**Kick-off: wheeled inspection robot for substations**

Grid operators send people round their switchyards to read gauges and find hot joints. They want a wheeled robot that patrols by itself with a zoom camera, a thermal camera and a lamp. We plan 200 a year.

**Targets**
- Size: within 1,000 x 600 mm and 1,050 mm high, wherever the cameras point. Mass: 110 kg at most.
- Travel: 1 m/s on the level, 15 degree slopes, 50 mm kerbs, and turning on the spot between bays.
- Energy: five hours on a charge at an average of 300 W. The system voltage is 36 V, to suit the customers' chargers.
- Aim: all the way round without unwinding, and from straight down to straight up. Half a turn round the vertical within 8 s. It must come back to a gauge within 0.1 degrees.
- Weather: IP54, in sun and air of up to 40 °C. The air around the electronics may be 15 K warmer than outside.
- Safety: it stops before a drop or anything over 50 mm high, and before it pushes a person whom either end touches.
- Handling: 200 N by hand on the scanner's top or the front of either camera; 250 N down on any outer corner at either end; half the robot's weight on one lifting point.
- Service: battery and electronics are changed without disturbing scanner or cameras.

**It must fit**
- The operators' laser scanner: 155 wide, 121 deep, 171 high, 3.7 kg, with four M6 holes in its back. It needs a clear view away from the robot.
- Our two camera modules, up to 60 x 64 x 126 mm.
- Existing docks: three sprung contacts in a row across the way of travel, 22 mm apart, 80 mm above the ground when free and 60 when pressed down, 43.8 V and 20 A.

**Cost**
Aim for a works cost of 14,000 euros each, with no more than 40,000 euros of tooling for the whole product. Processes and suppliers are open.

**Design reasoning**

I start from the mass limit. At 110 kg each of four wheels carries 110 x 9.81 / 4 = 270 N. That load, the 600 mm width and the 1,050 mm height settle most of the layout.

**Four wheels and a narrow hull**

Steered wheels lose on width. A 310 x 72 mm wheel turned 30 degrees reaches 109 mm to each side of its middle. Two of them take 436 of the 600 mm and leave 164 for the hull, while the battery alone is 260 wide. I fix the wheels and steer by skidding, on a wheelbase of 365 and a track of 451 mm.

Turning on the spot is then the hard case for torque. With friction of 0.8 each wheel needs 0.8 x 270 N x 365/580 x 0.155 m = 21 N m, where 580 is the diagonal between the wheels. A 15 degree slope needs only 11 N m. A 200 W servo motor with 0.64 N m, a 40:1 reducer and 90 % efficiency gives 23 N m continuously, which I rate at 22, and the reducer allows a 40 N m peak. At 3,000 rpm that makes 75 rpm at the wheel, or 1.2 m/s. The motor's spring brake holds 0.8 x 40 = 32 N m.

In-line drives don't fit. Even a hull widened to the limit has 395 mm between its doublers, and two 118 mm motors with in-line reducers of about 90 mm need 416. So each motor stands upright on a right-angle reducer with a hollow shaft.

The wheel's load stays out of that reducer. A 20 mm axle runs in two 6204 bearings, 42 mm apart, in a turned 6061 housing. Weight and side scrub together put about 1 kN on the outer bearing, far below its static rating of 6.55 kN. Six M6 screws pass through housing, 3.04 mm hull wall and a 6.35 mm doubler into the reducer.

For the kerb, the 310 mm tyre keeps the axle 105 mm above the kerb's edge. The pushing pair slips at about 0.8 x 540 N x 0.155 m / 2 = 33 N m a wheel, within the peak. The lowest part between the wheels is the charging block, 71 mm up, which also lies within the docks' reach.

**Scanner at one end, cameras at the other**

One mast for everything would put the tilt axis at about 1,030 mm and the lamp's highest sweep at 1,190. I put the scanner on a mast at one end, looking outward, and the cameras on a plinth at the other, with their tilt axis at 787 mm. The camera end leads on patrol; the scanner serves to find the robot's place in the yard. The housings sweep a radius of about 261 mm round the pan axis, which stays within the robot's width and clears the radio on the mast's back by over 20 mm.

The mast is two 9.53 mm plates, 141 mm apart. A hand's 200 N at its top puts 200 x 385/141 = 550 N along each plate. Thin folded covers close it.

**Aiming and staying put**

The two cameras hang on either side of the head, on one hollow tilt shaft. Endless pan needs a slip ring, here in the bore of the pan spindle. For the drive I compare a spur train with a worm. Spur gears run backward when the power is cut, and the cameras would drop or swing. A single-start worm with a lead angle of atan(1/16) = 3.6 degrees holds by itself.

A 60-tooth wheel and a 2:1 belt give 120:1. At half its rated torque and 35 % efficiency, a small stepper gives 0.2 x 120 x 0.35 = 8 N m; I rate pan at 5 and tilt at 6. The tilting mass is about 6.6 kg. Even 30 mm off balance it asks only 1.9 N m.

The play is set by swinging the worm's bracket on a dowel with a jack screw. The encoder reads the wheel itself, so belt stretch doesn't matter. Pan and tilt each have the same bracket, worm, wheel, motor and encoder.

The head stands on two angular contact bearings whose load centres are 33 mm apart. A push of 200 N down on a camera's front, 185 mm out, puts 200 x 185/33 = 1.1 kN on one. With preload I allow 1.9 kN, against a static rating of about 5.1 that I still have to confirm.

**Heat, battery and a way in**

Five hours at 300 W is 1,500 Wh; a 36 V, 50 Ah pack holds 1,800. It sits low between the axles and lifts out through a 200 x 272 mm hatch opening in the deck. Computer, power board and safety controller face its bay, so with the pack out they are reached by the same way. Scanner and cameras stay on.

Electronics give off about 127 W and the sun adds 110. A sealed hull loses some 3.5 W/K, which means 68 K. I need a fan: filtered air enters under the lid and leaves by cowls under the hoods' vents, for about 28 W/K and 8.5 K.

**Making 200 a year**

The tooling limit rules out a moulded or die-cast body. Hull, hoods, mast covers and plinth are laser-cut, folded and TIG-welded 5052 sheet, powder coated. That gives flat facets and open bends. The hoods slope at 45 degrees, and a key reaches the outer deck screws through their vents.

Money for tools goes where shapes repeat. The 800 rims are sand cast in A356 and machined; from solid, each would start as a 7.6 kg disc. Both camera housings are cut from one extruded section, and the head shell from another. The aerial brackets are moulded. Bearing housings, axles and spindles are turned, and the worm brackets milled. Motors, reducers, drivers, sensors, tyres and worm wheels are bought.

Cables run inside, but for short leads at the lamp and under the bumpers. They rise through slit rubber entries with their plugs on. The head's leads pass the slip ring, then the tilt shaft's 16 mm bore. That loom is drawn in on the bench and stays there.

Assembly starts with the welded hull, then wheel drives, drivers and the wired tray. Mast and head are built separately and stand on the deck before it is screwed down. Battery, hatch, lid, bumpers and wheels follow.

**Check against the brief**

- Size: met. 868 x 526 mm, and about 950 high with the lamp at the top of its sweep.
- Mass: met on paper. I budgeted 85 kg, but chassis, wheels and head add up to 64.6 + 4 x 4.7 + 4.8 + 6.6 = 95 kg. To be weighed.
- Speed: the drives give 1.2 m/s toward the camera end, but the target is met only once the miss under Touch is mended; until then the robot creeps. The other way it only creeps at 0.15 m/s, because the sensors that look far ahead face one way.
- Slope and turning: met on torque, with 11 N m for the slope against 22 continuous, and 21 for the turn against the 40 peak. I estimate tipping at 29 degrees, to be tested, as is the kerb.
- Five hours, 300 W, 36 V: met by calculation, with a sixth of the charge left in a new pack. Once it holds under 1,500 Wh it must be changed.
- Aim: met in range and speed. Pan is endless; tilt reaches 90 degrees both ways, with stops at 93. Half a turn of pan takes 6 s. The mesh is set to 0.06 degrees of play; the 0.1 degree return is to be tested.
- IP54: to be tested. Temperature: 8.5 K in the hull, or 11 with a clogged filter, both estimates, against the 15 allowed. The sealed head's heat has to be summed, then tested.
- Drops and objects: ground sensors see 500 mm ahead, and I estimate a 280 mm stop. To be tested.
- Touch: missed at patrol speed. The safety edges give 11 mm, enough only for a stop from 0.15 m/s, which I estimate at 9 mm and have to test. The length limit leaves 66 mm more at each end, too little for a stop from 1.2 m/s. Before release the camera end needs a safety-rated outdoor laser scanner that slows the robot to 0.15 m/s before it can touch a person, also one who steps in from the side. Its place, its view past the tyres and the length of its field still have to be worked out. It will weigh on the 14,000 euros, and until it works the robot only creeps.
- Hand loads: the worms have no slip clutch, so a level push of 200 N on a camera's front, square to its 185 mm arm, puts 37 N m on the pan wheel, or 1.2 kN on its teeth. Teeth, key and worm bearing must be worked out for that, and a clutch added if they fall short. The mast's feet, with two M5 screws a plate, have yet to be worked out for 200 N on the scanner's top. A bumper corner's 250 N, 128 mm beyond the flange's end, bends the plate alone to about 140 MPa; the rail welded under it helps, but beside the weld 5052-H32 drops from about 190 MPa yield to about 90. Plate and rail must be calculated together, then tested.
- Lifting: 470 N on one handle puts 235 x 81/16 = 1.2 kN on each stay's M5 screw, which it carries, as even soft A2-50 yields only at about 3 kN. The deck around it is to be tested.
- Scanner and cameras: met. The scanner's 155 x 121 x 171 mm sits on its four M6 screws, with the aerials behind its window. The housings take modules of 60 x 64 x 126 mm, with 8 mm left beside the tilt shaft's end.
- Service: met for the battery and the units that face its bay; to be tested for the servo drivers, which lie beyond them on the hull's floor.
- Docks: missed as it stands. The strips fit, and 2.5 mm2 leads and a port fused at 25 A suit the 20 A, but the contacts stand over 50 mm high, so the ground sensors stop the robot before them unless they are muted there. Before release the safety controller must mute the ground sensors only where it recognises a dock for certain, at 0.15 m/s and with the safety edges live. What tells it so, at docks that already stand, still has to be worked out. The rubber drain valve hangs 9 mm below the floor, down to 76 mm. In the middle it would meet the free middle contact 4 mm deep when the camera end comes first, so it sits 90 mm to one side, 68 mm beyond the outer contact's middle. Water from between the floor rails reaches it round their ends. The model still lacks the safety-rated laser scanner and the muting.
- Cost: not costed. Before release the parts must be priced against the 14,000 euros, and the tools for rims, extrusions and aerial brackets against the 40,000. Folded sheet, like drives on both aiming axes, four like wheel units and few tools serve it.

design.py (build123d, millimetres) builds the pieces and their assembly, and ends with product, the parts list, where each made piece names the folder of its shop programs. Part 1 of 6:

FILE: design.py
"""Substation inspection robot: skid-steer chassis, scanner mast (the end called front, -x) and pan-tilt camera head (rear, +x).

It patrols toward +x, behind its ground sensors, ultrasonic sensors and cameras; the scanner serves to find its place in the yard.
"""

import functools
from math import atan, atan2, cos, degrees, hypot, pi, radians, sin, sqrt, tan

from build123d import *


# ---- Stock and threads
LEAF, THIN, SKIN, WALL, DECK_T, DOUBLER_T, PLATE_T, UPRIGHT_T = 0.46, 1.21, 2.28, 3.04, 4.76, 6.35, 7.94, 9.53
PITCH = {2: 0.4, 2.5: 0.45, 3: 0.5, 4: 0.7, 5: 0.8, 6: 1.0, 8: 1.25, 10: 1.5}
CLEAR = {2: 2.4, 2.5: 2.9, 3: 3.4, 4: 4.5, 5: 5.5, 6: 6.6, 8: 9}
EDGE_BREAK = 0.3  # brushed onto the cut edges of large sheet pieces that a hand meets; small ones are tumbled
GASKET_T, GASKET_SET = 3, 2  # foam gaskets of the hull, free and squeezed
ACCESS_T, ACCESS_SET = 1.5, 1  # foam gasket of the access cover
SEAL_T, SEAL_SET = 1, 0.8  # silicone gaskets of the head
STOP_D, SHIM_D = {3: 6, 4: 8, 5: 10}, 6  # rings in the gaskets' holes, on which the screws are drawn tight
GROOVE_W, GROOVE_DEPTH, BONDED_T = 2.8, 1.5, 1  # for O-rings of 2 mm cord; bonded seals under screw heads
DOWEL_D, DOWEL_L, DOWEL_TIGHT, DOWEL_SLIP = 4, 12, 3.98, 4.02  # ISO 2338 dowels and their reamed holes


def both(*spots):
    """The spots and their mirror images across the first axis."""
    return [(u, way * v) for u, v in spots for way in (1, -1)]


def corners(u, v):
    return both((u, v), (-u, v))


def ring_of(d, count, start=0):
    return [(d / 2 * cos(radians(start + k * 360 / count)), d / 2 * sin(radians(start + k * 360 / count))) for k in range(count)]


def mirrored(half):
    """An outline from its half on the plus side of the first axis."""
    return [*half, *[(u, -v) for u, v in reversed(half)]]


# ---- Hull (heights from its underside)
CLEARANCE, HULL_H = 85, 268
HULL_X, HULL_Y, HULL_SIDE_X, HULL_END_Y = 315, 170, 270, 112
RIM_W = 24
DECK_Z = CLEARANCE + HULL_H + PLATE_T + GASKET_SET
DECK_TOP = DECK_Z + DECK_T
LID_SCREWS = both(*[(x, HULL_Y - RIM_W / 2) for x in (-105, 0, 105)])  # the deck's screws under the lid
HATCH_L, HATCH_W, HATCH_LAP = 228, 300, 14  # the battery passes through it
HATCH_SCREWS = [*corners((HATCH_L - HATCH_LAP) / 2, 95), *corners(50, (HATCH_W - HATCH_LAP) / 2)]
HATCH_TOP = DECK_TOP + GASKET_SET + WALL
FAN_W, FAN_H, FAN_HOLE, FAN_SCREWS = 120, 25, 116, corners(52.5, 52.5)  # the air's inlet is in the hatch, under the lid: a standard 120 fan
FILTER_W, FILTER_H, MAT_W, MAT_T, GRILLE_T, LATCH_L, BARB = 180, 24, 170, 10, 2.5, 12, 0.5
COWL_X, COWL_W, COWL_H, AIR_HOLE, COWL_SCREWS = 253, 68, 38, 54, corners(25, 25)  # its outlets are under the hoods' vents
CABLE_HOLE, TOOL_HOLE, LEAD_HOLE, COAX_HOLE, GROMMET_D, DRAIN_AT = 40, 50, 7, 12, 9.6, (0, 90)
MAST_LEADS = {"Scanner": (0, 10, 5), "Scanner network": (0, -10, 5), "Radio bridge": (8, 0, 5), "Beacon": (-10, 0, 3), "Light sensor": (-2, 2, 3), "Short aerial": (-8, 8, 3), "Mast earth": (-8, -8, 3)}  # x, y, diameter
PLINTH_LEADS = {"Head": (0, 3.5, 5), "Head network": (0, -3.5, 5), "Sonar 1": (4, 11, 3), "Sonar 2": (10, 7, 3), "Sonar 3": (4, -11, 3), "Sonar 4": (10, -7, 3), "Microphone": (-6, -9, 3), "Head earth": (-6, 9, 3)}
RAIL_L, RAIL_W, RAIL_H, RAIL_Y, EARTH_X, DECK_EARTH, LUG_T = 580, 25, 12, 60, -116, (-130, -30), 1.5
RAIL_TOP = CLEARANCE + WALL + RAIL_H
PANEL_W, PANEL_H, PANEL_Z, PANEL_SCREWS, KEY_AT = 140, 98, 150, corners(56, 43), (46, -18)
VISOR_W, VISOR_D, VISOR_H, VISOR_Z, VISOR_SCREW = 140, 26, 14, 203, 50
STOP_Z, SOCKET_Z = 200, 213
BUTTON_HOLE, SOCKET_HOLE, KEY_HOLE, CLINCH_HOLE = 22.3, 30.3, 19.3, {4: 5.4, 6: 8.7}
CHARGE_X, CHARGE_L, CHARGE_W, CHARGE_H, RAMP_ANGLE, RAMP_TOE = -195, 230, 92, 14, 20, 2  # the dock's contacts ride up the ramps
STRIP_L, STRIP_W, STRIP_PITCH, STRIP_SCREW, STRIP_LEAD, CHARGE_LEAD_D = 150, 16, 22, 45, -65, 10
CHARGE_SCREWS = corners(40, 38)

# ---- Wheels (along the axle from the hull's outer face)
AXLES, AXLE_Z = (-162, 203), 155
TYRE_R, TYRE_W, TREAD_BLOCKS, TREAD_DEPTH, SIDEWALL_RIB_R = 155, 72, 54, 3, 138
LIP_R, DISH_R, RIM_SEAT, RIM_FACE = 118, 110, 71, 92
BEAD_R, BARREL_R, RIM_BACK, RIM_FLANGE = 101.5, 92, 28, 83  # rim 2.15 x 8: bead seat 203, 55 between the flanges
TYRE_Z, VALVE_D, VALVE_HOLE = (RIM_BACK + RIM_FLANGE) / 2, 8, 8.3  # the tube's valve stands midway between the beads
SPOKES, SPOKE_W, SLOT_W, SLOT_FROM, WHEEL_PCD, RING_PCD = 5, 46, 19, 58, 84, 195
SPOKE_BACK, LUG_SEAT, LUG_D, LUG_RING_D, LUG_RING_Z, PILOT_D, CAP_D, CAP_RIM_D = 73, 80, 16, 22, 89, 40, 44, 60
RING_SCREWS = ring_of(RING_PCD, 2 * SPOKES, 90 / SPOKES)
WHEEL_TURNS = (84, 100, -84, 30)
AXLE_D, KEY_W, KEY_TOP = 20, 6, 12.8  # DIN 6885 key 6 x 6
WHEEL_KEYS = {"Reducer key": (-40, 36), "Hub key": (62, 22)}
HOUSING_PCD, SPIGOT_D, HOUSING_FLANGE, WHEEL_BEARINGS, WHEEL_SEAL_Z = 80, 56, 8, (-10, 32), 48  # bearings 6204
WHEEL_SEAT, HEAD_SEAT = 46.98, 36.98  # bearing seats 47 N7 and 37 N7
HOUSING_D, HOUSING_RING = 100, 90  # its O-ring lies outside the screws
AXLE_SLIP, AXLE_TIGHT, AXLE_TAP, KEY_DEPTH, THIN_KEY_DEPTH = AXLE_D - 0.02, AXLE_D + 0.01, 18, 3.5, 2.5
AXLE_COLLAR, REDUCER_GAP = 3, 1  # the axle's collar stands clear of the reducer's hollow shaft, which has bearings of its own
HUB_Z, HUB_FLANGE, HUB_END, CAP_SEAT = 46, 59, 77, 84
REDUCER_Z, MOTOR_IN, MOTOR_UP, MOTOR_L, MOTOR_PCD, WHEEL_RATIO = -WALL - DOUBLER_T, 44, 62, 118, 70, 40

# ---- Bumpers
BUMPER_MID, BUMPER_REACH, BUMPER_R, BUMPER_Y, BUMPER_Z = sum(AXLES) / 2, 415, 660, 243, 163
EDGE_D, EDGE_H, TYRE_GAP, BUMPER_FLANGE, BUMPER_T = 19, 26, 10, 50, DECK_T
EDGE_MID = -(EDGE_H + BUMPER_T) / 2
BUMPER_SCREWS, BUMPER_SCREW_Z = (-84, -28, 28, 84), 131
EDGE_SCREWS = (-18, -6, 6, 18)  # degrees along the arc
BUMPER_LEADS = (-56, 0, 56)  # of the two ground sensors, and between them the safety edge's
# Two ground sensors hang under each bumper, and look out and down beneath its edge
SENSOR_X, SENSOR_Y, SENSOR_D, SENSOR_W, SENSOR_H, SENSOR_DIP, SENSOR_WINDOW_H = 614, 130, 20, 32, 38, 25, 14  # x from the arc's centre; dip in degrees
TAB_W, TAB_H, SENSOR_SCREWS = 36, 30, [(-10, -21), (10, -21)]
BUMPER_ANGLE = degrees(atan(BUMPER_Y / sqrt(BUMPER_R**2 - BUMPER_Y**2)))

# ---- Hoods and lid
HOOD_Z, HOOD_H = 368, 82
HOOD_FROM, HOOD_Y, HOOD_SIDE_X, HOOD_X, HOOD_END_Y = 120, 197, 287, 346, 122
ROOF_TOP = HOOD_Z + HOOD_H
FOOT_TOP = ROOF_TOP + PLATE_T
VENT_R, VENT_UP, VENT_PITCH = 20, 56, 65
HANDLE_X, HANDLE_UP, HANDLE_PITCH = 196, 20, 96
STAY_FROM, STAY_LEG, STAY_SCREW = 122, 8, 138
STAYS = both(*[(HANDLE_X + way * HANDLE_PITCH / 2, STAY_SCREW) for way in (-1, 1)])
MIC_X, MIC_UP, SENSOR_HOLE = 222, 90, 10.3
POST, POST_TAP, POSTS, POST_L = 25, 18, both((133, 92), (232, 92)), ROOF_TOP - SKIN - DECK_TOP
BULKHEAD_X, BULKHEAD_SCREWS = 146, both((158, 55))
LID_L, LID_Y, LID_H, LID_SLOPE = 232, 200, 49, 50
KNOB_X, KNOB_UP, BLOCK_W, BLOCK_H, BLOCK_FROM, BLOCK_SCREWS = 75, 25, 20, 31, 151, (155, 163)
STAND_X, STAND_Y, STAND_L, STAND_W, STAND_TOP, STAND_SCREW = -210, 140, 72, 46, 492, 29

# ---- Mast (from the scanner's back, on the foot plate)
MAST_X, MAST_Y, MAST_H, SHELF_Z = -190, 77.5, 385, 210
MAST_BACK = [(DECK_T, MAST_Y), (40, MAST_Y), (55, 55)]
MAST_FRONT = [(DECK_T - 0.4, MAST_Y), (-43, MAST_Y), (-62, 50)]
UPRIGHT_Y, UPRIGHT_FEET = MAST_Y - SKIN - UPRIGHT_T / 2, (-28, 26)
BACK_SCREWS, FRONT_SCREWS = [(26, 29), (26, 194), (26, 357)], [(-25, 29)]
BRACKET_Z, BRACKET_H, BRACKET_W, BRACKET_D, BRACKET_T, DRAFT = 100, 64, 30, 45, 3, 0.6
BRACKET_FLANGE, BRACKET_FILLET = 64, BRACKET_T / 2  # the fillet is in its inside corners
BRACKET_SCREWS, BRACKET_LEAD, MAST_EARTH = corners(25, 21), -5, (0, 45)
SCANNER_Z, SCANNER_H, SCANNER_D, SCANNER_R, SCANNER_SEAM = 214, 171, 121, 72, -23
BEZEL_SIDE_SCREWS, BEZEL_FRONT_SCREWS, BEZEL_ANGLE, CASE_SCREWS = [(-37, 98), (-37, 146)], (84, 156), 35, [(-11, 54), (-11, 122)]
PLATE_SCREWS, SCANNER_SCREWS = (235, 368), [(y, z) for y in (-45, 45) for z in (245, 350)]
SCANNER_LEAD = 290
BEACON_Z, LIGHT_SENSOR_Z, BRIDGE_Z, BRIDGE_SCREWS = 145, 327, 135, corners(26, 45)

# ---- Plinth (from the pan axis, on the foot plate)
PAN_X, PLINTH_BACK, PLINTH_FRONT, PLINTH_Y, PLINTH_H = 190, -80, 85, 73, 145
WING_Y, WING_Z, WING_H, WING_CHAMFER, WING_KINK, WING_SWEEP = 152, 81, 54, 10, 81, 10
PLINTH_FRAME = PLINTH_BACK + SKIN + DOUBLER_T
PLINTH_SCREWS = [(way * y, z) for y, z in ((62, 20), (62, 119), (139, WING_Z)) for way in (1, -1)]
SONAR_Y, SONAR_OUT, SONAR_HOLE = 63, 37, 18.8
PLINTH_FEET, BASE_SCREWS = ring_of(90, 4), corners(48, 48)
PLINTH_DOWELS, BASE_DOWELS, BASE_EARTH = [(55, -50), (-55, 50)], [(40, -34), (-40, 34)], (-24, 14)  # the dowels keep the pan's zero through a refit
BASE_W, BASE_H, BASE_FLANGE, BASE_FLAT, BASE_ROOF, BASE_SEAT, SPINDLE_BORE = 112, 49, 8, 30, 14, 2, 16
BASE_HOLLOW, BREATHER_Z, BREATHER_PANEL, BREATHER_THREAD = 92, 26, (36, 28), 10

# ---- Head body (from where pan and tilt meet: x forward, y left)
NECK = 135
TILT_Z = FOOT_TOP + PLINTH_H + BASE_H + NECK
PAN_POSE, TILT_POSE = 90, 7
BODY_TOP, BODY_BOTTOM, BODY_FRONT, NOSE_R, BACK_R, BODY_WALL, BODY_FLOOR = 70, -117, 48, 78, 114, 4, 8
BODY_Y, SIDE_T, PORT_R, SIDE_SINK, DRIVE_SINK = 80, 14, 5, 7.5, 8
SIDE_Y, FLOOR_Z = BODY_Y - SIDE_T, BODY_BOTTOM + BODY_FLOOR
BODY_PORTS = [(PORT_R - BACK_R, BODY_BOTTOM + PORT_R), (39, FLOOR_Z + 1), (NOSE_R - PORT_R, BODY_TOP - NOSE_R), (0, BODY_TOP - PORT_R),
              *[((PORT_R - BACK_R) * cos(radians(a)), BODY_TOP - BACK_R + (BACK_R - PORT_R) * sin(radians(a))) for a in (48, 8)]]
SIDE_DOWELS = [(x, BODY_BOTTOM + BODY_FLOOR / 2) for x in (-90, 25)]  # they keep the two tilt bearings in line
ACCESS_W, ACCESS_H, ACCESS_Z, ACCESS_SCREWS, ACCESS_RISE = 82, 46, -69, corners(36, 18), 1.5
CHIN_W, CHIN_H, CHIN_Z, PANEL_SUNK = 60, 20, -94, 0.5
HEAD_BREATHER = (-40, -48)  # in the floor: it vents the sealed body and, through the tilt shaft, both housings
SHAFT_D, THIN_KEY_L, THIN_KEY_TOP = 25, 16, 14.3  # DIN 6885-3 key 6 x 4, bearings 6805
SPINDLE_Z, SPINDLE_PCD, PAN_HUB_D, PAN_HUB_FLANGE, PAN_HUB_PCD, PAN_SEAL_Z = -NECK - BASE_SEAT, 37, 49, 66, 58, -126
# The head stands on two angular contact bearings 7905 A5, back to back: their load centres are 33 apart, and a hand's 200 N on a housing puts 1.9 kN on one, of a static rating of 5.1.
# The locknut closes the inner rings on a spacer that is shorter than the hub's land, which leaves no play
PAN_BEARINGS, PAN_BEARING_D, PAN_BEARING_W, PAN_SEAT, PAN_LAND, PRELOAD = (-120, -103), 42, 9, 41.98, 38, 0.02  # seat 42 N7
SPINDLE_FLANGE, SPINDLE_DOWEL, LOCKNUT_H = 45, ring_of(SPINDLE_PCD, 1, 30), 9  # the flange passes through the head's floor; locknuts KMK 5
TILT_RETAINER_D, BEARING_PROUD, TILT_RETAINER_SCREWS = 54, 1.2, ring_of(45, 3, 30)  # the left tilt bearing stands proud of a relief; a cap centres on it and clamps it on its shoulder
RETAINER_LIP, RETAINER_SKIRT, RETAINER_PILOT = 2.3, BEARING_PROUD - 0.2, HEAD_SEAT + 0.3
RETAINER_RELIEF, TILT_LAND = TILT_RETAINER_D + 1, 33
FLOAT, FLOAT_SEAT = 0.8, 37.02  # the right tilt bearing slides in its seat, on a wave spring
STOP_PIN_D, STOP_PIN_L, STOP_R, STOP_ANGLE, STOP_GROOVE_W, STOP_DEPTH = 5, 16, 28, 93, 6, 5.5  # the tilt's end stops
TEETH, MODULE, PRESSURE_ANGLE, BACKLASH, WORM_D, WORM_L, WHEEL_W, WHEEL_HUB, WHEEL_D = 60, 1, 20, 0.03, 16, 28, 10, 9, 63
CODE_RING_BORE, CODE_RING_D, CODE_RING_T, WHEEL_FACE = 42, 54, 2.5, WHEEL_W / 2 + 1.5  # a pilot on the wheel centres the code ring
TRACK_R, READER_GAP, READER_SLOT = (CODE_RING_BORE + CODE_RING_D) / 4, 0.5, 2  # the reader stands square over the track, and is slid back onto it once the mesh is set
WORM_LEAD, WHEEL_R = pi * MODULE, MODULE * TEETH / 2
WORM_Y, BELT_SPAN, DRIVE_FOOT, LUG_IN, LUG_OUT, LUG_TOP = -WHEEL_R - WORM_D / 2, 39.5, 31, 22, 28, 20  # belt 140-2GT
STEPPER_Y = WORM_Y - BELT_SPAN
DRIVE_SCREWS, STEPPER_SCREWS, READER_SCREWS = [(x, y) for x in (-12, 12) for y in (-46, -86)], corners(15.5, 15.5), [(25, -30), (25, -46)]  # NEMA 17
DRIVE_SOLE, STEPPER_PILOT, BELT_SLOT = 8, 22.5, (-0.3, 1.3)  # the motor slides in slots to tension the belt
# The bracket swings on one dowel; a jack screw against the other sets the worm into the wheel, until the play is 0.06 degrees
DRIVE_PIVOT, DRIVE_JACK, JACK_HOLE, DRIVE_DOWEL_L = (-28, WORM_Y), (16, -66), 6, 16
THRUST_D, THRUST_W, THRUST_SHOULDER, RETAINER_SCREWS = 22, 11, 2.5, both((0, 15))  # double-row bearing 30/8
THRUST_PROUD, RETAINER_T = 0.2, DECK_T  # it stands proud of its seat, so that the retainer clamps its outer ring
FLANGE_ROOM_D, FLANGE_ROOM = 23, 0.5  # under the flange of the worm's other bearing, which floats both ways
PULLEY_X, PULLEY_DS, BELT_AT = 29.5, (24.95, 12.22), 11.5
TILT_DRIVE_ANGLE = TILT_POSE + 360 / TEETH
PAN_WHEEL_Z, TILT_WHEEL_Y = FLOOR_Z + DRIVE_FOOT, SIDE_Y - DRIVE_FOOT
SHAFT_BORE, SHAFT_COLLAR, SHAFT_WINDOW, WINDOW_L, WINDOW_W = 16, 28.6, -20, 36, 14  # the leads' way through the tilt shaft
HUB_GROOVE_Z, SLIP_RING_Z = FLOOR_Z - BODY_FLOOR / 2, SPINDLE_Z + GROOVE_DEPTH
DRIVE_EARTH = (-28, -72)
LINK_D, LINK_L, LINK_Y, LINK_Z, ROTOR_LINK_X, ROTOR_LINK_Z = 9.5, 30, 8, 75, -56, -40  # in-line plugs of the slip ring's leads, in the plinth and in the head; they pass base and spindle

# ---- Camera housings (from the lens axis at the tilt axis)
LENS_Y, TUBE_R, TUBE_Y, TUBE_WAIST, TUBE_BOTTOM, TUBE_FLAT, TUBE_WALL, TUBE_SIDE = 153, 64.5, 62, -32, -61, 36, 3.5, 6
TUBE_BACK, TUBE_FRONT, CAP_T = -125, 96, 8
TUBE_PORTS = [(way * y, z) for y, z in ((45, -41), (48, 33)) for way in (1, -1)]
SUNK_L, SUNK_H, SUNK_AT = 66, 18, (55, -18)  # the sunk panel on the outer side
MOUNT_Y, MOUNT_D, MOUNT_SPIGOT, MOUNT_L = BODY_Y + 2, 70, 44, 21  # the tube's bore passes over the tightened locknut
MOUNT_SCREWS, MOUNT_DOWEL, PLUG_D = both((-1, 28), (-15, 24)), [(26.5, 0)], 10  # down, along; a driver reaches the screws through plugged holes under the sun shield
LEAD_IN, LEAD_IN_ANGLE = 1.5, 30  # for the mount's O-ring; it reaches round the top of the tube's bore, where the wall curves away
MOUNT_RING, SLEEVE_FLANGE, SLEEVE_FLANGE_T = 31, 38, 1.5  # the O-ring between seal sleeve and mount
SHIELD_R, SHIELD_BACK, SHIELD_FRONT, SHIELD_LOW, SHIELD_SCREWS = TUBE_R + 0.95, -140, 142, -5, (-85, 70)
RIB_W, RIB_Z, RIB_TAP = 12, 50, 9  # a rib under the tube's crown takes the screws of shield and lamp in blind holes
TUBE_EARTH_X, TUBE_EARTH_Z, LUG_ROOM_D, LUG_ROOM_Z = TUBE_BACK + 12, 55, 14, 53.8  # the earth lug has a blind screw of its own, in the rib's end
GLASS_D, GLASS_T, THERMAL_WINDOW_D = 84, 4, 50
SLED_TOP, SLED_L, SLED_W, SLED_H, SLED_T, SLED_RIB, SLED_FOOT = -32, 110, 60, 24, 3, 4, 6
SLED_SCREWS, CAMERA_SCREWS, DESICCANT_X = [(x, y) for x in (-17, 17) for y in (-42, -52)], (-40, -95), -60
WIPER_AT, WIPER_PARK, WIPER_SWEEP, WIPER_EARS, WIPER_HOLE = (-48, -22), 76, 90, (-9, 19), 5.2
BLADE_FROM, BLADE_TO, BLADE_H, ARM_W, ARM_LIFT, ARM_KNEE, ARM_SLOPE = 20, 80, 4.5, 5, 9.5, 12, 5
SADDLE_L, SADDLE_PLAY, EAR_L, EAR_W = 6, 0.2, 3, 8  # the saddle sits between two pairs of ears on the arm
ARM_FREE = 6  # degrees that the arm is bent further than it sits: 0.9 N on the middle of the blade
WIPER_SEAL_D, WIPER_SEAL_L, BLADE_PRESS = 7.4, 1.9, 0.2  # O-ring 5 x 1.5
LAMP_D, LAMP_BACK, LAMP_FRONT, LAMP_Z, LAMP_SCREWS, LAMP_LEAD, LAMP_HOLE, LAMP_FOOT, LAMP_GLAND = 58, -16, 100, 100, (-36, -50), -66, 8, 6, 12  # the hole passes the lamp's plug
HEAD_BOARD = [(52, -22), (52, 16), (28, 50), (-28, 50), (-52, 16), (-52, -22), (-28, -50), (28, -50)]  # on the zoom housing's rear cap
HEAD_BOARD_HOLES, BOARD_T, SPACER_H, SPACER_STUD = [*corners(24, 44), (47, -3), (-47, -3)], 1.6, 6, 4
HEAD_PLUGS = {"Slip ring": (0, -45), "Network": (0, 45), "Thermal camera": (10, 37), "Zoom camera": (-10, 37), "Wiper": (-36, -28), "Lamp": (-35, 27),
              "Pan encoder": (36, -27), "Tilt encoder": (34, 26), "Pan motor": (47, -14.5), "Tilt motor": (47, 8.5)}

# ---- Battery and electronics
BATTERY_X, BATTERY_L, BATTERY_W, BATTERY_H, BATTERY_SEAT = 2, 186, 260, 220, 89
BATTERY_SCREWS, GRIP_Y, GRIP_L, GRIP_H, PORT_X, PORT_H = corners(50, RAIL_Y), 100, 130, 36, 70, 20
DRIVER_XS, DRIVER_L, DRIVER_W, DRIVER_H, DRIVER_SCREWS, MOTOR_LANE = (-191, 232), 110, 140, 42, corners(48, RAIL_Y), 49
MOTOR_SOCKETS = {"power": (16, 60), "brake": (14, 82), "encoder": (16, 108)}  # diameter, distance from the motor's face
# The tray stands behind the battery and faces its bay: across, up
TRAY_X, TRAY_Z, TRAY_W, TRAY_H, TRAY_T, TRAY_NOTCH = 160, 227, 266, 250, DECK_T, (56, 56)
TRAY_POST_Y, TRAY_POST_W, TRAY_POST_H, TRAY_SCREW_ZS = 56, 16, 135, (109.5, 222.5)
TRAY_SCREWS, UNIT_FOOT = [(way * TRAY_POST_Y, z - TRAY_Z) for z in TRAY_SCREW_ZS for way in (1, -1)], 4
# The safety controller hangs over the front driver on a DIN rail, EN 60715 TH35-7.5, and faces the battery's bay too
DIN_X, DIN_Z, DIN_L, DIN_W, DIN_H, DIN_T = -255, TRAY_SCREW_ZS[1], 136, 35, 7.5, 1
END_STOP_W, END_STOP_H, END_STOP_NUT, END_STOP_SCREW = 8, 24, 15, 25
CONTROLLER_W, CONTROLLER_H, CONTROLLER_D, MODULE_W, TERMINAL_SUNK, TOP_TERMINALS = 90, 101, 120, 22.5, 4, 19
POWER_BOARD_AT, POWER_BOARD_L, POWER_BOARD_W, POWER_BOARD_HOLES, STANDOFF_H = (81, 62), 120, 100, both((-55, 45), (0, 45), (55, 45)), 10
POWER_PLUGS = {"Supply": (-44, 43), "Safety controller": (-29.5, 43), "Stop contacts": (-13, 43), "Rear driver": (12, 43), "Rear brakes": (24, 43), "Head": (38, 43),
               "Scanner": (10, -43), "Front driver": (-12, -43), "Front brakes": (-25, -43), "Beacon": (22, -43), "Light sensor": (34, -43), "Fan": (45.5, -43), "Battery": (-38, -43),
               "Computer": (-54, -28), "Remote receiver": (-54, -10), "Network switch": (-54, 6), "Tow": (-54, 20), **{f"Sonar {k + 1}": (54, 14 * k - 21) for k in range(4)}}
UNITS = {  # on the tray: middle, length, width, height, fins
    "Computer": ((56, -61), 150, 100, 46, 12),
    "Network switch": ((-20, 34), 90, 64, 26, 0),
    "Inertial unit": ((-41, -92), 36, 36, 20, 0),
    "Remote receiver": ((-41, -42), 36, 46, 18, 0),
    "Converter": ((-97, -80), 68, 62, 32, 7),
    "Contactor": ((-104, 44), 54, 56, 50, 0),
    "Main fuse": ((-104, 106), 54, 28, 28, 0),
}


# ======== Features that the pieces share
def rod(d, start, end, spots=((0, 0),), plane=Plane.XY, mode=Mode.ADD):
    """Round bosses along the plane's normal."""
    with Locations(*[plane.location * Pos(u, v, (start + end) / 2) for u, v in spots]):
        Cylinder(d / 2, abs(end - start), mode=mode)


def drill(d, start, end, spots=((0, 0),), plane=Plane.XY):
    rod(d, start, end, spots, plane, Mode.SUBTRACT)


def tap(size, mouth, end, spots=((0, 0),), plane=Plane.XY):
    """Blind tapped holes, drilled three pitches deeper than the thread."""
    drill(size, mouth, end, spots, plane)
    drill(size - PITCH[size], end, end + 3 * PITCH[size] * (1 if end > mouth else -1), spots, plane)


def countersink(size, top, spots):
    """Through holes for ISO 10642 heads, flush at z = top."""
    with Locations(*[(u, v, top) for u, v in spots]):
        CounterSinkHole(CLEAR[size] / 2, 1.12 * size, counter_sink_angle=90)


def block(xs, ys, zs, mode=Mode.ADD):
    with Locations((sum(xs) / 2, sum(ys) / 2, sum(zs) / 2)):
        Box(abs(xs[1] - xs[0]), abs(ys[1] - ys[0]), abs(zs[1] - zs[0]), mode=mode)


def prism(sketch, start, end, plane=Plane.XY, mode=Mode.ADD):
    extrude(plane.offset(start) * sketch, end - start, dir=plane.z_dir, mode=mode)


def turned(*profile, mode=Mode.ADD):
    """A revolve about z of (diameter, z) corners."""
    revolve(Plane.XZ * polygon([(d / 2, z) for d, z in profile]), Axis.Z, mode=mode)


def groove(inside, outside, start, end):
    turned((inside, start), (outside, start), (outside, end), (inside, end), mode=Mode.SUBTRACT)


def face_groove_ds(ring):
    """The inner and outer diameter of a face groove for an O-ring of this bore."""
    return ring + 2 - GROOVE_W, ring + 2 + GROOVE_W


def polygon(points, radius=0):
    area = sum(a[0] * b[1] - a[1] * b[0] for a, b in zip(points, [*points[1:], points[0]]))
    with BuildSketch(mode=Mode.PRIVATE) as outline:
        Polygon(*(points if area > 0 else points[::-1]), align=None)
        if radius:
            fillet(outline.vertices(), radius)
    return outline.sketch


def rounded(length, width, radius, at=(0, 0)):
    return polygon([(at[0] + u * length / 2, at[1] + v * width / 2) for u, v in ((1, 1), (-1, 1), (-1, -1), (1, -1))], radius)


def shifted(points, by, closed=False):
    """A polyline moved to its left."""
    ways = [(Vector(b) - Vector(a)).normalized() for a, b in zip(points, [*points[1:], points[0]] if closed else points[1:])]
    lefts = [Vector(-way.Y, way.X) for way in ways]
    pairs = zip([lefts[-1], *lefts], lefts) if closed else zip([lefts[0], *lefts], [*lefts, lefts[-1]])
    return [tuple(Vector(point) + (a + b) * (by / (1 + a.dot(b))))[:2] for point, (a, b) in zip(points, pairs)]


def bend_radius(t):
    return {LEAF: 2, WALL: 4, DECK_T: 7.2}.get(t, t)


def bent(points, t):
    """The section of a bent sheet that lies left of the polyline."""
    inner = shifted(points, t)
    with BuildSketch(mode=Mode.PRIVATE) as section:
        add(polygon([*points, *inner[::-1]]))
        for k in range(1, len(points) - 1):
            turns_left = (Vector(points[k]) - Vector(points[k - 1])).cross(Vector(points[k + 1]) - Vector(points[k])).Z > 0
            for point, outside in ((points[k], turns_left), (inner[k], not turns_left)):
                fillet(section.vertices().sort_by_distance(point)[0], bend_radius(t) + t * outside)
    return section.sketch


def break_edges(t, size, seam=None):
    """Chamfers the cut edges on both faces of a sheet; size 0 is the sheet as cut. Round holes stay square, and so does a weld seam above this height."""
    def square(edge):
        normals = [face.normal_at(edge @ 0.5) for face in faces() if edge in face.edges()]
        return normals[0].dot(normals[-1]) < 0.5

    if size:
        lengthwise = edges().filter_by(lambda edge: not edge.is_closed and abs(edge.length - t) > 0.01)
        chamfer([edge for edge in lengthwise.filter_by(square) if not seam or edge.center().Z < seam], size)


def key_shape(length, middle=0):
    """A round-ended key or its seat, for Plane.YZ."""
    with BuildSketch(mode=Mode.PRIVATE) as seat:
        with Locations((0, middle)):
            SlotOverall(length, KEY_W, rotation=90)
    return seat.sketch


def hexagon(flats):
    return polygon(ring_of(flats / cos(pi / 6), 6))


def facing(origin, normal, x_dir=None):
    return Plane(origin=origin, z_dir=normal, x_dir=x_dir)


# ======== Hull
HULL_OUTLINE = [(HULL_X, HULL_END_Y), (HULL_SIDE_X, HULL_Y), (-HULL_SIDE_X, HULL_Y), (-HULL_X, HULL_END_Y),
                (-HULL_X, -HULL_END_Y), (-HULL_SIDE_X, -HULL_Y), (HULL_SIDE_X, -HULL_Y), (HULL_X, -HULL_END_Y)]
END_INSIDE = mirrored([(HULL_SIDE_X, HULL_Y - WALL), (HULL_X - WALL, HULL_END_Y - 1)])
AXLE_SPOTS = [(x, AXLE_Z - CLEARANCE) for x in AXLES]


def housing_holes(spots):
    return [(x + u, z + v) for x, z in spots for u, v in ring_of(HOUSING_PCD, 6)]


def hull_corner(way, z):
    """The outer face of a cut corner of the hull's +x end."""
    (x0, y0), (x1, y1) = END_INSIDE[:2]
    normal = Vector(y0 - y1, way * (x1 - x0)).normalized()
    return facing(Vector((x0 + x1) / 2, way * (y0 + y1) / 2, z) + normal * WALL, normal, (0, 0, 1))


def make_hull_pan(edge=EDGE_BREAK):
    flat_y = HULL_Y - WALL - bend_radius(WALL)
    with BuildPart() as pan:
        prism(bent([(-HULL_Y, HULL_H), (-HULL_Y, 0), (HULL_Y, 0), (HULL_Y, HULL_H)], WALL), -HULL_SIDE_X, HULL_SIDE_X, Plane.YZ)
        break_edges(WALL, edge)
        tongue = mirrored([(0, flat_y), (HULL_SIDE_X + 2.9, flat_y), (HULL_X - WALL - 1, HULL_END_Y), (HULL_X - WALL, HULL_END_Y - 3)])
        for way in (1, -1):
            prism(polygon([(way * x, y) for x, y in tongue]), 0, WALL)
        drill(SPIGOT_D + 0.4, -HULL_Y, HULL_Y, AXLE_SPOTS, Plane.XZ)
        drill(CLEAR[6], -HULL_Y, HULL_Y, housing_holes(AXLE_SPOTS), Plane.XZ)
        drill(CLEAR[4], 0, WALL, [(CHARGE_X + x, y) for x, y in CHARGE_SCREWS])
        drill(LEAD_HOLE, 0, WALL, [(CHARGE_X + STRIP_LEAD, k * STRIP_PITCH) for k in (-1, 0, 1)])  # charging leads
        drill(LEAD_HOLE, 0, WALL, [DRAIN_AT])
    return pan.part


def hull_end():
    prism(bent(END_INSIDE, WALL), 0, HULL_H)
    drill(CLINCH_HOLE[6], HULL_X - WALL, HULL_X, [(y, BUMPER_SCREW_Z - CLEARANCE) for y in BUMPER_SCREWS], Plane.YZ)
    drill(LEAD_HOLE, HULL_X - WALL, HULL_X, [(y, BUMPER_SCREW_Z - CLEARANCE) for y in BUMPER_LEADS], Plane.YZ)  # bumper leads


def make_hull_tail(edge=EDGE_BREAK):
    with BuildPart() as tail:
        hull_end()
        break_edges(WALL, edge)
    return tail.part


def make_hull_nose(edge=EDGE_BREAK):
    with BuildPart() as nose:
        hull_end()
        prism(rounded(PANEL_W - 16, PANEL_H - 26, 6, (0, PANEL_Z)), HULL_X - WALL, HULL_X, Plane.YZ, Mode.SUBTRACT)
        drill(CLINCH_HOLE[4], HULL_X - WALL, HULL_X, [(y, PANEL_Z + z) for y, z in PANEL_SCREWS], Plane.YZ)
        drill(3.8, HULL_X - WALL, HULL_X, [(y, VISOR_Z + VISOR_H / 2 - 1) for y in (-VISOR_SCREW, VISOR_SCREW)], Plane.YZ)
        drill(BUTTON_HOLE, -WALL, 0, plane=hull_corner(-1, STOP_Z))
        drill(SOCKET_HOLE, -WALL, 0, plane=hull_corner(1, SOCKET_Z))
        break_edges(WALL, edge)
    return nose.part


def hull_ring(t, hole):
    with BuildPart() as frame:
        prism(polygon(HULL_OUTLINE, 6), 0, t)
        prism(polygon(shifted(HULL_OUTLINE, RIM_W, closed=True), 8), 0, t, mode=Mode.SUBTRACT)
        drill(hole, 0, t, DECK_SCREWS)
    return frame.part


def make_hull_rim():
    return hull_ring(PLATE_T, 5)


def make_deck_gasket():
    return hull_ring(GASKET_T, STOP_D[5])


def make_floor_rail():
    with BuildPart() as rail:
        block((-RAIL_L / 2, RAIL_L / 2), (-RAIL_W / 2, RAIL_W / 2), (0, RAIL_H))
        drill(6, 0, RAIL_H, [(BATTERY_X + x, 0) for x, y in BATTERY_SCREWS if y > 0])
        drill(4, 0, RAIL_H, [(EARTH_X, 0), *[(at + x, 0) for at in DRIVER_XS for x, y in DRIVER_SCREWS if y > 0]])
    return rail.part


def make_tray_post():
    with BuildPart() as post:
        block((0, RAIL_H), (-TRAY_POST_W / 2, TRAY_POST_W / 2), (0, TRAY_POST_H))
        drill(5, 0, RAIL_H, [(0, z - RAIL_TOP) for z in TRAY_SCREW_ZS], Plane.YZ)
    return post.part


def make_side_doubler():
    spots = [(x - BUMPER_MID, 0) for x in AXLES]
    with BuildPart() as doubler:
        prism(rounded(AXLES[1] - AXLES[0] + 120, 116, 30), 0, DOUBLER_T)
        prism(rounded(220, 56, 20), 0, DOUBLER_T, mode=Mode.SUBTRACT)
        drill(SPIGOT_D + 0.4, 0, DOUBLER_T, spots)
        drill(CLEAR[6], 0, DOUBLER_T, housing_holes(spots))
    return doubler.part


def ends(spots):
    """The spots, at both ends of the hull."""
    return [(way * x, y) for way in (-1, 1) for x, y in spots]


def hatch_opening(t):
    prism(rounded(HATCH_L - 2 * HATCH_LAP, HATCH_W - 2 * HATCH_LAP, 10), 0, t, mode=Mode.SUBTRACT)


def make_deck():
    with BuildPart() as deck:
        prism(polygon(HULL_OUTLINE, 6), 0, DECK_T)
        hatch_opening(DECK_T)
        drill(CLEAR[5], 0, DECK_T, [*DECK_SCREWS, *ends(STAYS)])
        drill(CLEAR[6], 0, DECK_T, ends(POSTS))
        drill(4, 0, DECK_T, [*HATCH_SCREWS, DECK_EARTH, *ends(BULKHEAD_SCREWS), *ends(both(*[(KNOB_X, y) for y in BLOCK_SCREWS]))])
        drill(CABLE_HOLE, 0, DECK_T, [(MAST_X, 0), (PAN_X, 0)])
        drill(AIR_HOLE, 0, DECK_T, ends([(COWL_X, 0)]))
        drill(CLEAR[4], 0, DECK_T, ends([(COWL_X + x, y) for x, y in COWL_SCREWS]))
    return deck.part


def make_hatch():
    with BuildPart() as hatch:
        prism(rounded(HATCH_L, HATCH_W, 16), 0, WALL)
        drill(FAN_HOLE, 0, WALL)
        drill(CLEAR[4], 0, WALL, [*HATCH_SCREWS, *FAN_SCREWS])
    return hatch.part


def make_hatch_gasket():
    with BuildPart() as gasket:
        prism(rounded(HATCH_L, HATCH_W, 16), 0, GASKET_T)
        hatch_opening(GASKET_T)
        drill(STOP_D[4], 0, GASKET_T, HATCH_SCREWS)
    return gasket.part


def make_service_panel():
    with BuildPart() as panel:
        prism(rounded(PANEL_W, PANEL_H, 5), 0, SKIN)
        drill(CLEAR[4], 0, SKIN, PANEL_SCREWS)
        drill(KEY_HOLE, 0, SKIN, [KEY_AT])
    return panel.part


def make_panel_gasket():
    with BuildPart() as gasket:
        prism(rounded(PANEL_W, PANEL_H, 5), 0, GASKET_T)
        prism(rounded(PANEL_W - 16, PANEL_H - 26, 6), 0, GASKET_T, mode=Mode.SUBTRACT)
        drill(STOP_D[4], 0, GASKET_T, PANEL_SCREWS)
    return gasket.part


def make_rain_visor():
    with BuildPart() as visor:
        prism(polygon([(0, 0), (VISOR_D, 0), (VISOR_D, VISOR_H / 2), (0, VISOR_H)]), -VISOR_W / 2, VISOR_W / 2, Plane.XZ)
        fillet(visor.edges().filter_by(Axis.Z).group_by(Axis.X)[-1], 16)
        prism(rounded(VISOR_D - 6, 2 * VISOR_SCREW - 14, 3, (VISOR_D / 2, 0)), 0, VISOR_H / 2 - 2, mode=Mode.SUBTRACT)
        drill(2.8, 0, 11, [(y, VISOR_H / 2 - 1) for y in (-VISOR_SCREW, VISOR_SCREW)], Plane.YZ)
    return visor.part


def charging_ramp(way):
    return Plane(Pos(way * CHARGE_L / 2, 0, RAMP_TOE) * Rot(0, way * RAMP_ANGLE, 0))


def make_charging_block():
    strips = [k * STRIP_PITCH for k in (-1, 0, 1)]
    with BuildPart() as pad:
        prism(rounded(CHARGE_L, CHARGE_W, 8), 0, CHARGE_H)
        for way in (1, -1):
            split(bisect_by=charging_ramp(way), keep=Keep.BOTTOM)
        for y in strips:
            prism(rounded(STRIP_L + 0.6, STRIP_W + 0.6, 5.3, (0, y)), CHARGE_H - WALL, CHARGE_H, mode=Mode.SUBTRACT)
        tap(4, 0, 9.5, CHARGE_SCREWS)
        drill(4, 0, CHARGE_H, [(x, y) for x in (-STRIP_SCREW, STRIP_SCREW) for y in strips])
        drill(CHARGE_LEAD_D, 0, CHARGE_H, [(STRIP_LEAD, y) for y in strips])
    return pad.part


def make_charging_strip():
    with BuildPart() as strip:
        prism(rounded(STRIP_L, STRIP_W, 5), 0, WALL)
        countersink(4, WALL, [(-STRIP_SCREW, 0), (STRIP_SCREW, 0)])
    return strip.part


def unit_screws(name):
    at, length, width, height, fins = UNITS[name]
    spots = corners(length / 2 - 5, width / 2 - 5)
    return spots if length > 100 else [spots[0], spots[3]]


def make_tray():
    with BuildPart() as tray:
        prism(rounded(TRAY_W, TRAY_H, 4), 0, TRAY_T)
        prism(rounded(TRAY_NOTCH[0], 2 * TRAY_NOTCH[1], 8, (0, TRAY_H / 2)), 0, TRAY_T, mode=Mode.SUBTRACT)  # for the leads to the rear, and the cooling air
        drill(CLEAR[5], 0, TRAY_T, TRAY_SCREWS)
        drill(4, 0, TRAY_T, [(UNITS[name][0][0] + x, UNITS[name][0][1] + y) for name in UNITS for x, y in unit_screws(name)])
        drill(4.2, 0, TRAY_T, [(POWER_BOARD_AT[0] - y, POWER_BOARD_AT[1] + x) for x, y in POWER_BOARD_HOLES])  # clinch standoffs M3
    return tray.part


def make_power_board():
    with BuildPart() as board:
        block((-POWER_BOARD_L / 2, POWER_BOARD_L / 2), (-POWER_BOARD_W / 2, POWER_BOARD_W / 2), (0, BOARD_T))
        drill(3.2, 0, BOARD_T, POWER_BOARD_HOLES)
    return board.part


# ======== Bumpers (x outward from the hull's middle, z = 0 on top)
def bumper_centre(way):
    return way * BUMPER_MID + BUMPER_REACH - BUMPER_R


def bumper_plate(way, edge):
    flat_from, ear = HULL_X + BUMPER_T + bend_radius(BUMPER_T), way * AXLES[way > 0] + TYRE_R + TYRE_GAP
    half = BUMPER_SCREWS[-1] + 16
    with BuildPart() as plate:
        with BuildSketch(Plane.XY.offset(-BUMPER_T)):
            with Locations((bumper_centre(way), 0)):
                Circle(BUMPER_R)
            add(polygon(mirrored([(flat_from, half), (flat_from + 1, half), (ear, HULL_Y + 10), (ear, BUMPER_Y), (BUMPER_R, BUMPER_Y)])), mode=Mode.INTERSECT)
        extrude(amount=BUMPER_T)
        prism(bent([(flat_from + 10, 0), (HULL_X, 0), (HULL_X, -BUMPER_FLANGE)], BUMPER_T), -half, half, Plane.XZ)
        break_edges(BUMPER_T, edge)
        drill(CLEAR[6], HULL_X, HULL_X + BUMPER_T, [(y, BUMPER_SCREW_Z - BUMPER_Z) for y in BUMPER_SCREWS], Plane.YZ)
        drill(GROMMET_D + 0.4, HULL_X, HULL_X + BUMPER_T, [(y, BUMPER_SCREW_Z - BUMPER_Z) for y in BUMPER_LEADS], Plane.YZ)
    return plate.part


def make_front_bumper(edge=EDGE_BREAK):
    return bumper_plate(-1, edge)


def make_rear_bumper(edge=EDGE_BREAK):
    return bumper_plate(1, edge)


def along_arc(angle, radius):
    """A plane on the bumper's arc that faces its centre."""
    way = Vector(cos(radians(angle)), sin(radians(angle)))
    return facing(way * radius + Vector(-BUMPER_R, 0, EDGE_MID), -way, (0, 0, 1))


def round_arc(section):
    """The section, drawn from the arc outward, swept along the bumper."""
    axis = Axis((-BUMPER_R, 0, 0), (0, 0, 1))
    revolve((Plane.XZ * section).rotate(axis, -BUMPER_ANGLE), axis, 2 * BUMPER_ANGLE)


def make_bumper_rail():
    with BuildPart() as rail:
        round_arc(polygon([(-WALL, -EDGE_H), (0, -EDGE_H), (0, -BUMPER_T), (-WALL, -BUMPER_T)]))
        for angle, d in [*[(a, CLEAR[4]) for a in EDGE_SCREWS], (0, 7)]:
            drill(d, -1, WALL + 1, plane=along_arc(angle, BUMPER_R))
    return rail.part


def make_safety_edge():
    with BuildPart() as edge:
        with BuildSketch(mode=Mode.PRIVATE) as section:
            add(polygon([(0, -EDGE_H), (EDGE_D, -EDGE_H), (EDGE_D, 0), (0, 0)]))
            fillet(section.vertices().group_by(Axis.X)[-1], 11)
        round_arc(section.sketch)
        for angle in EDGE_SCREWS:
            drill(4, -8, 1, plane=along_arc(angle, BUMPER_R))
    return edge.part


def make_sensor_tab():  # welded under the bumper
    """Drawn flat: y = 0 under the bumper's plate, z outward."""
    with BuildPart() as tab:
        block((-TAB_W / 2, TAB_W / 2), (-TAB_H, 0), (-WALL, 0))
        fillet(tab.edges().filter_by(Axis.Z).group_by(Axis.Y)[0], 4)
        drill(CLEAR[3], -WALL, 0, SENSOR_SCREWS)
    return tab.part


SENSOR_SOCKET_AT = (SENSOR_D / 2 - 3, BUMPER_SCREW_Z - BUMPER_Z + BUMPER_T)  # outward, up


def make_ground_sensor():  # in its tab's coordinates
    top, brow, chin = -5, SENSOR_WINDOW_H - SENSOR_H, SENSOR_D - SENSOR_WINDOW_H * tan(radians(SENSOR_DIP))
    side = facing((0, 0, 0), (-1, 0, 0), (0, 0, 1))
    window = facing((0, (brow - SENSOR_H) / 2, (SENSOR_D + chin) / 2), (0, -sin(radians(SENSOR_DIP)), cos(radians(SENSOR_DIP))), (1, 0, 0))
    with BuildPart() as sensor:
        prism(polygon([(0, top), (0, -SENSOR_H), (chin, -SENSOR_H), (SENSOR_D, brow), (SENSOR_D, top)], 1), -SENSOR_W / 2, SENSOR_W / 2, side)
        prism(rounded(SENSOR_W - 8, SENSOR_WINDOW_H - 4, 3), -0.5, 0, window, Mode.SUBTRACT)
        rod(8, -SENSOR_W / 2 - 6, SENSOR_W / 2 + 6, [SENSOR_SOCKET_AT], side)  # an M8 socket on each side; the outer one is capped
        drill(3, 0, 6, SENSOR_SCREWS)
    return sensor.part

# ======== Wheel drive (z along the axle, outward)
def make_bearing_housing():
    inner, outer = WHEEL_BEARINGS
    with BuildPart() as housing:
        turned((48, -12), (SPIGOT_D - 1, -12), (SPIGOT_D, -11.5), (SPIGOT_D, 0), (HOUSING_D - 1, 0), (HOUSING_D, 0.5), (HOUSING_D, HOUSING_FLANGE - 0.5), (HOUSING_D - 1, HOUSING_FLANGE),
               (64, HOUSING_FLANGE), (60, HOUSING_FLANGE + 2), (60, 55), (58, 56), (48, 56), (WHEEL_SEAT, 55.5), (WHEEL_SEAT, outer), (41, outer), (41, inner + 14), (WHEEL_SEAT, inner + 14), (WHEEL_SEAT, -11.5))
        groove(*face_groove_ds(HOUSING_RING), 0, GROOVE_DEPTH)
        drill(CLEAR[6], 0, HOUSING_FLANGE, ring_of(HOUSING_PCD, 6))
    return housing.part


def make_axle():
    collar, seat_end, slip, tight = WHEEL_BEARINGS[0], HUB_Z - 0.5, AXLE_SLIP, AXLE_TIGHT
    with BuildPart() as axle:
        turned((0, -62), (slip - 2, -62), (slip, -61), (slip, collar - AXLE_COLLAR), (26, collar - AXLE_COLLAR), (26, collar), (tight, collar), (tight, seat_end),
               (slip, seat_end), (slip, HUB_END - 2), (slip - 2, HUB_END - 1), (0, HUB_END - 1))
        for middle, length in WHEEL_KEYS.values():
            prism(key_shape(length, middle), AXLE_D / 2 - KEY_DEPTH, AXLE_D, Plane.YZ, Mode.SUBTRACT)
        tap(8, HUB_END - 1, HUB_END - 1 - AXLE_TAP)
    return axle.part


def sleeve(bore, outside, length):
    with BuildPart() as ring:
        turned((bore + 0.6, 0), (outside - 0.6, 0), (outside, 0.3), (outside, length - 0.3), (outside - 0.6, length), (bore + 0.6, length), (bore, length - 0.3), (bore, 0.3))
    return ring.part


def make_bearing_spacer():
    return sleeve(AXLE_D + 0.2, 26, WHEEL_BEARINGS[1] - WHEEL_BEARINGS[0] - 14)


def make_end_washer():
    return sleeve(8.5, 30, 3)


def keyway(top, start, end):
    block((0, top), (-KEY_W / 2, KEY_W / 2), (start, end), Mode.SUBTRACT)


def make_wheel_hub():
    flange, pilot = HUB_FLANGE, PILOT_D - 0.05
    with BuildPart() as hub:
        turned((AXLE_D + 1, HUB_Z), (28.4, HUB_Z), (30, HUB_Z + 1.5), (30, flange), (99, flange), (100, flange + 0.5), (100, RIM_SEAT - 0.5), (99, RIM_SEAT),
               (pilot, RIM_SEAT), (pilot, HUB_END - 1), (pilot - 2, HUB_END), (AXLE_D + 1, HUB_END), (AXLE_D, HUB_END - 0.5), (AXLE_D, HUB_Z + 0.5))
        keyway(KEY_TOP, HUB_Z, HUB_END)
        drill(8, flange, RIM_SEAT, ring_of(WHEEL_PCD, SPOKES))
    return hub.part


def rim_windows(draft):
    """A slot in the first twin spoke and the window beside it, at the back of the spokes (draft 0) or above their face (draft 1)."""
    flare, reach, half = 1.3 * draft, BARREL_R - 4 + 15 * draft, 180 / SPOKES
    tip = (SPOKE_W / 2 + 0.6 - flare) / sin(radians(half))
    slot = polygon([(SLOT_FROM - flare, 0.6 - SLOT_W / 2 - flare), (2 * LIP_R, 0.6 - SLOT_W / 2 - flare), (2 * LIP_R, SLOT_W / 2 - 0.6 + flare), (SLOT_FROM - flare, SLOT_W / 2 - 0.6 + flare)])
    wedge = polygon([(tip, 0), (tip + LIP_R, -LIP_R * tan(radians(half))), (tip + LIP_R, LIP_R * tan(radians(half)))]).rotate(Axis.Z, half)
    outlines = []
    for shape, radius in ((slot, 3), (wedge, 5)):
        with BuildSketch(mode=Mode.PRIVATE) as window:
            with Locations(Rot(0, 0, 180)):
                Circle(reach)
            add(shape, mode=Mode.INTERSECT)
            fillet(window.vertices(), radius + flare)
        outlines.append(window.sketch)
    return outlines


def cut_rim_windows():
    for low, high in zip(rim_windows(0), rim_windows(1)):
        with BuildPart(mode=Mode.PRIVATE) as window:
            loft([Pos(0, 0, SPOKE_BACK) * low, Pos(0, 0, RIM_FACE + 3) * high], ruled=True)
        with PolarLocations(0, SPOKES):
            add(window.part, mode=Mode.SUBTRACT)


RIM_INSIDE = [(2 * BARREL_R + 3, RIM_BACK), (2 * BARREL_R, SPOKE_BACK - 3), (2 * BARREL_R - 6, SPOKE_BACK), (106, SPOKE_BACK), (104, RIM_SEAT)]


def make_rim():
    with BuildPart() as rim:
        turned(*RIM_INSIDE, (PILOT_D, RIM_SEAT), (PILOT_D, CAP_SEAT), (CAP_D, CAP_SEAT), (CAP_D, RIM_FACE - 2), (2 * DISH_R - 4, RIM_FACE - 2), (2 * DISH_R, RIM_FACE),
               (2 * LIP_R - 3, RIM_FACE), (2 * LIP_R, RIM_FACE - 1.5), (2 * LIP_R, RIM_FLANGE), (2 * BEAD_R, RIM_FLANGE), (2 * BEAD_R, RIM_BACK + 1), (2 * BEAD_R - 2, RIM_BACK))
        cut_rim_windows()
        drill(CLEAR[8], RIM_SEAT, LUG_SEAT, ring_of(WHEEL_PCD, SPOKES))
        drill(LUG_D, LUG_SEAT, RIM_FACE, ring_of(WHEEL_PCD, SPOKES))
        drill(LUG_RING_D, LUG_RING_Z, RIM_FACE, ring_of(WHEEL_PCD, SPOKES))  # the rings round the screws are sunk in the turned face
        tap(4, RIM_BACK, RIM_BACK + 11, RING_SCREWS)
        drill(VALVE_HOLE, -LIP_R, 5 - BARREL_R, [(0, TYRE_Z)], Plane.YZ)  # behind a window
    return rim.part


def make_rim_ring():  # the inner flange of the split rim
    with BuildPart() as ring:
        rod(2 * LIP_R, 0, WALL)
        drill(RING_PCD - 18, 0, WALL)
        drill(CLEAR[4], 0, WALL, RING_SCREWS)
    return ring.part


def make_hub_cap():
    seat = CAP_D + 0.09
    with BuildPart() as cap:
        turned((0, 3), (36, 3), (38, 2), (CAP_RIM_D - 8, 2), (CAP_RIM_D, 1), (CAP_RIM_D, 0), (seat, 0), (seat, -4.5), (seat - 1, -5.5), (38, -5.5), (38, 0), (0, 0))
    return cap.part


def make_tyre():  # carcass and inner tube as one solid
    half, bead = TYRE_W / 2, (RIM_FLANGE - RIM_BACK) / 2
    with BuildPart() as tyre:
        with BuildSketch(Plane.XZ):
            with BuildLine():
                Polyline((LIP_R + 0.5, -bead), (BEAD_R, -bead), (BEAD_R, bead), (LIP_R + 0.5, bead))
                for way in (1, -1):
                    ThreePointArc((LIP_R + 0.5, way * bead), (131, way * half), (TYRE_R - 9, way * (half - 7)))
                    ThreePointArc((TYRE_R - 9, way * (half - 7)), (TYRE_R - 5, way * (half - 12)), (TYRE_R - 2.5, way * (half - 18)))
                ThreePointArc((TYRE_R - 2.5, half - 18), (TYRE_R, 0), (TYRE_R - 2.5, 18 - half))
            make_face()
        revolve(axis=Axis.Z)
        rod(VALVE_D, -BEAD_R - 1, 16 - BARREL_R, plane=Plane.YZ)  # the valve; it is folded into the empty tyre while that slides on
        turned(*mirrored([(2 * SIDEWALL_RIB_R - 3, half - 2), (2 * SIDEWALL_RIB_R - 1, half), (2 * SIDEWALL_RIB_R + 2, half), (2 * SIDEWALL_RIB_R + 4, half - 3)]))
        for z in (-16, -5.5, 5.5, 16):
            floor = 2 * (TYRE_R - TREAD_DEPTH) - abs(z) / 4
            turned((floor, z - 1.2), (2 * TYRE_R + 2, z - 1.2), (2 * TYRE_R + 2, z + 1.2), (floor, z + 1.2), mode=Mode.SUBTRACT)
        # Cross grooves, row by row: middle, length, sunk by, lean, slant, stagger
        rows = [(0, 11, 0.5, 0, 20, 0), *[row for way in (1, -1) for row in ((10.8 * way, 10.6, 1.4, 9 * way, -20, 0.5), (24 * way, 19, 6.5, 30 * way, 12, 0))]]
        cutters = [(Pos(TYRE_R - sunk, 0, z) * Rot(0, -lean, 0) * Rot(slant, 0, 0), Box(2 * TREAD_DEPTH, 3.5, length, mode=Mode.PRIVATE), stagger) for z, length, sunk, lean, slant, stagger in rows]
        add([Rot(0, 0, (k + stagger) * 360 / TREAD_BLOCKS) * place * cutter for place, cutter, stagger in cutters for k in range(TREAD_BLOCKS)], mode=Mode.SUBTRACT, clean=False)
    return tyre.part


MOTOR_AXIS = facing((0, MOTOR_UP, -MOTOR_IN), (0, -1, 0), (1, 0, 0))
MOTOR_SCREWS = ring_of(MOTOR_PCD, 4, 45)  # 60 mm servo face
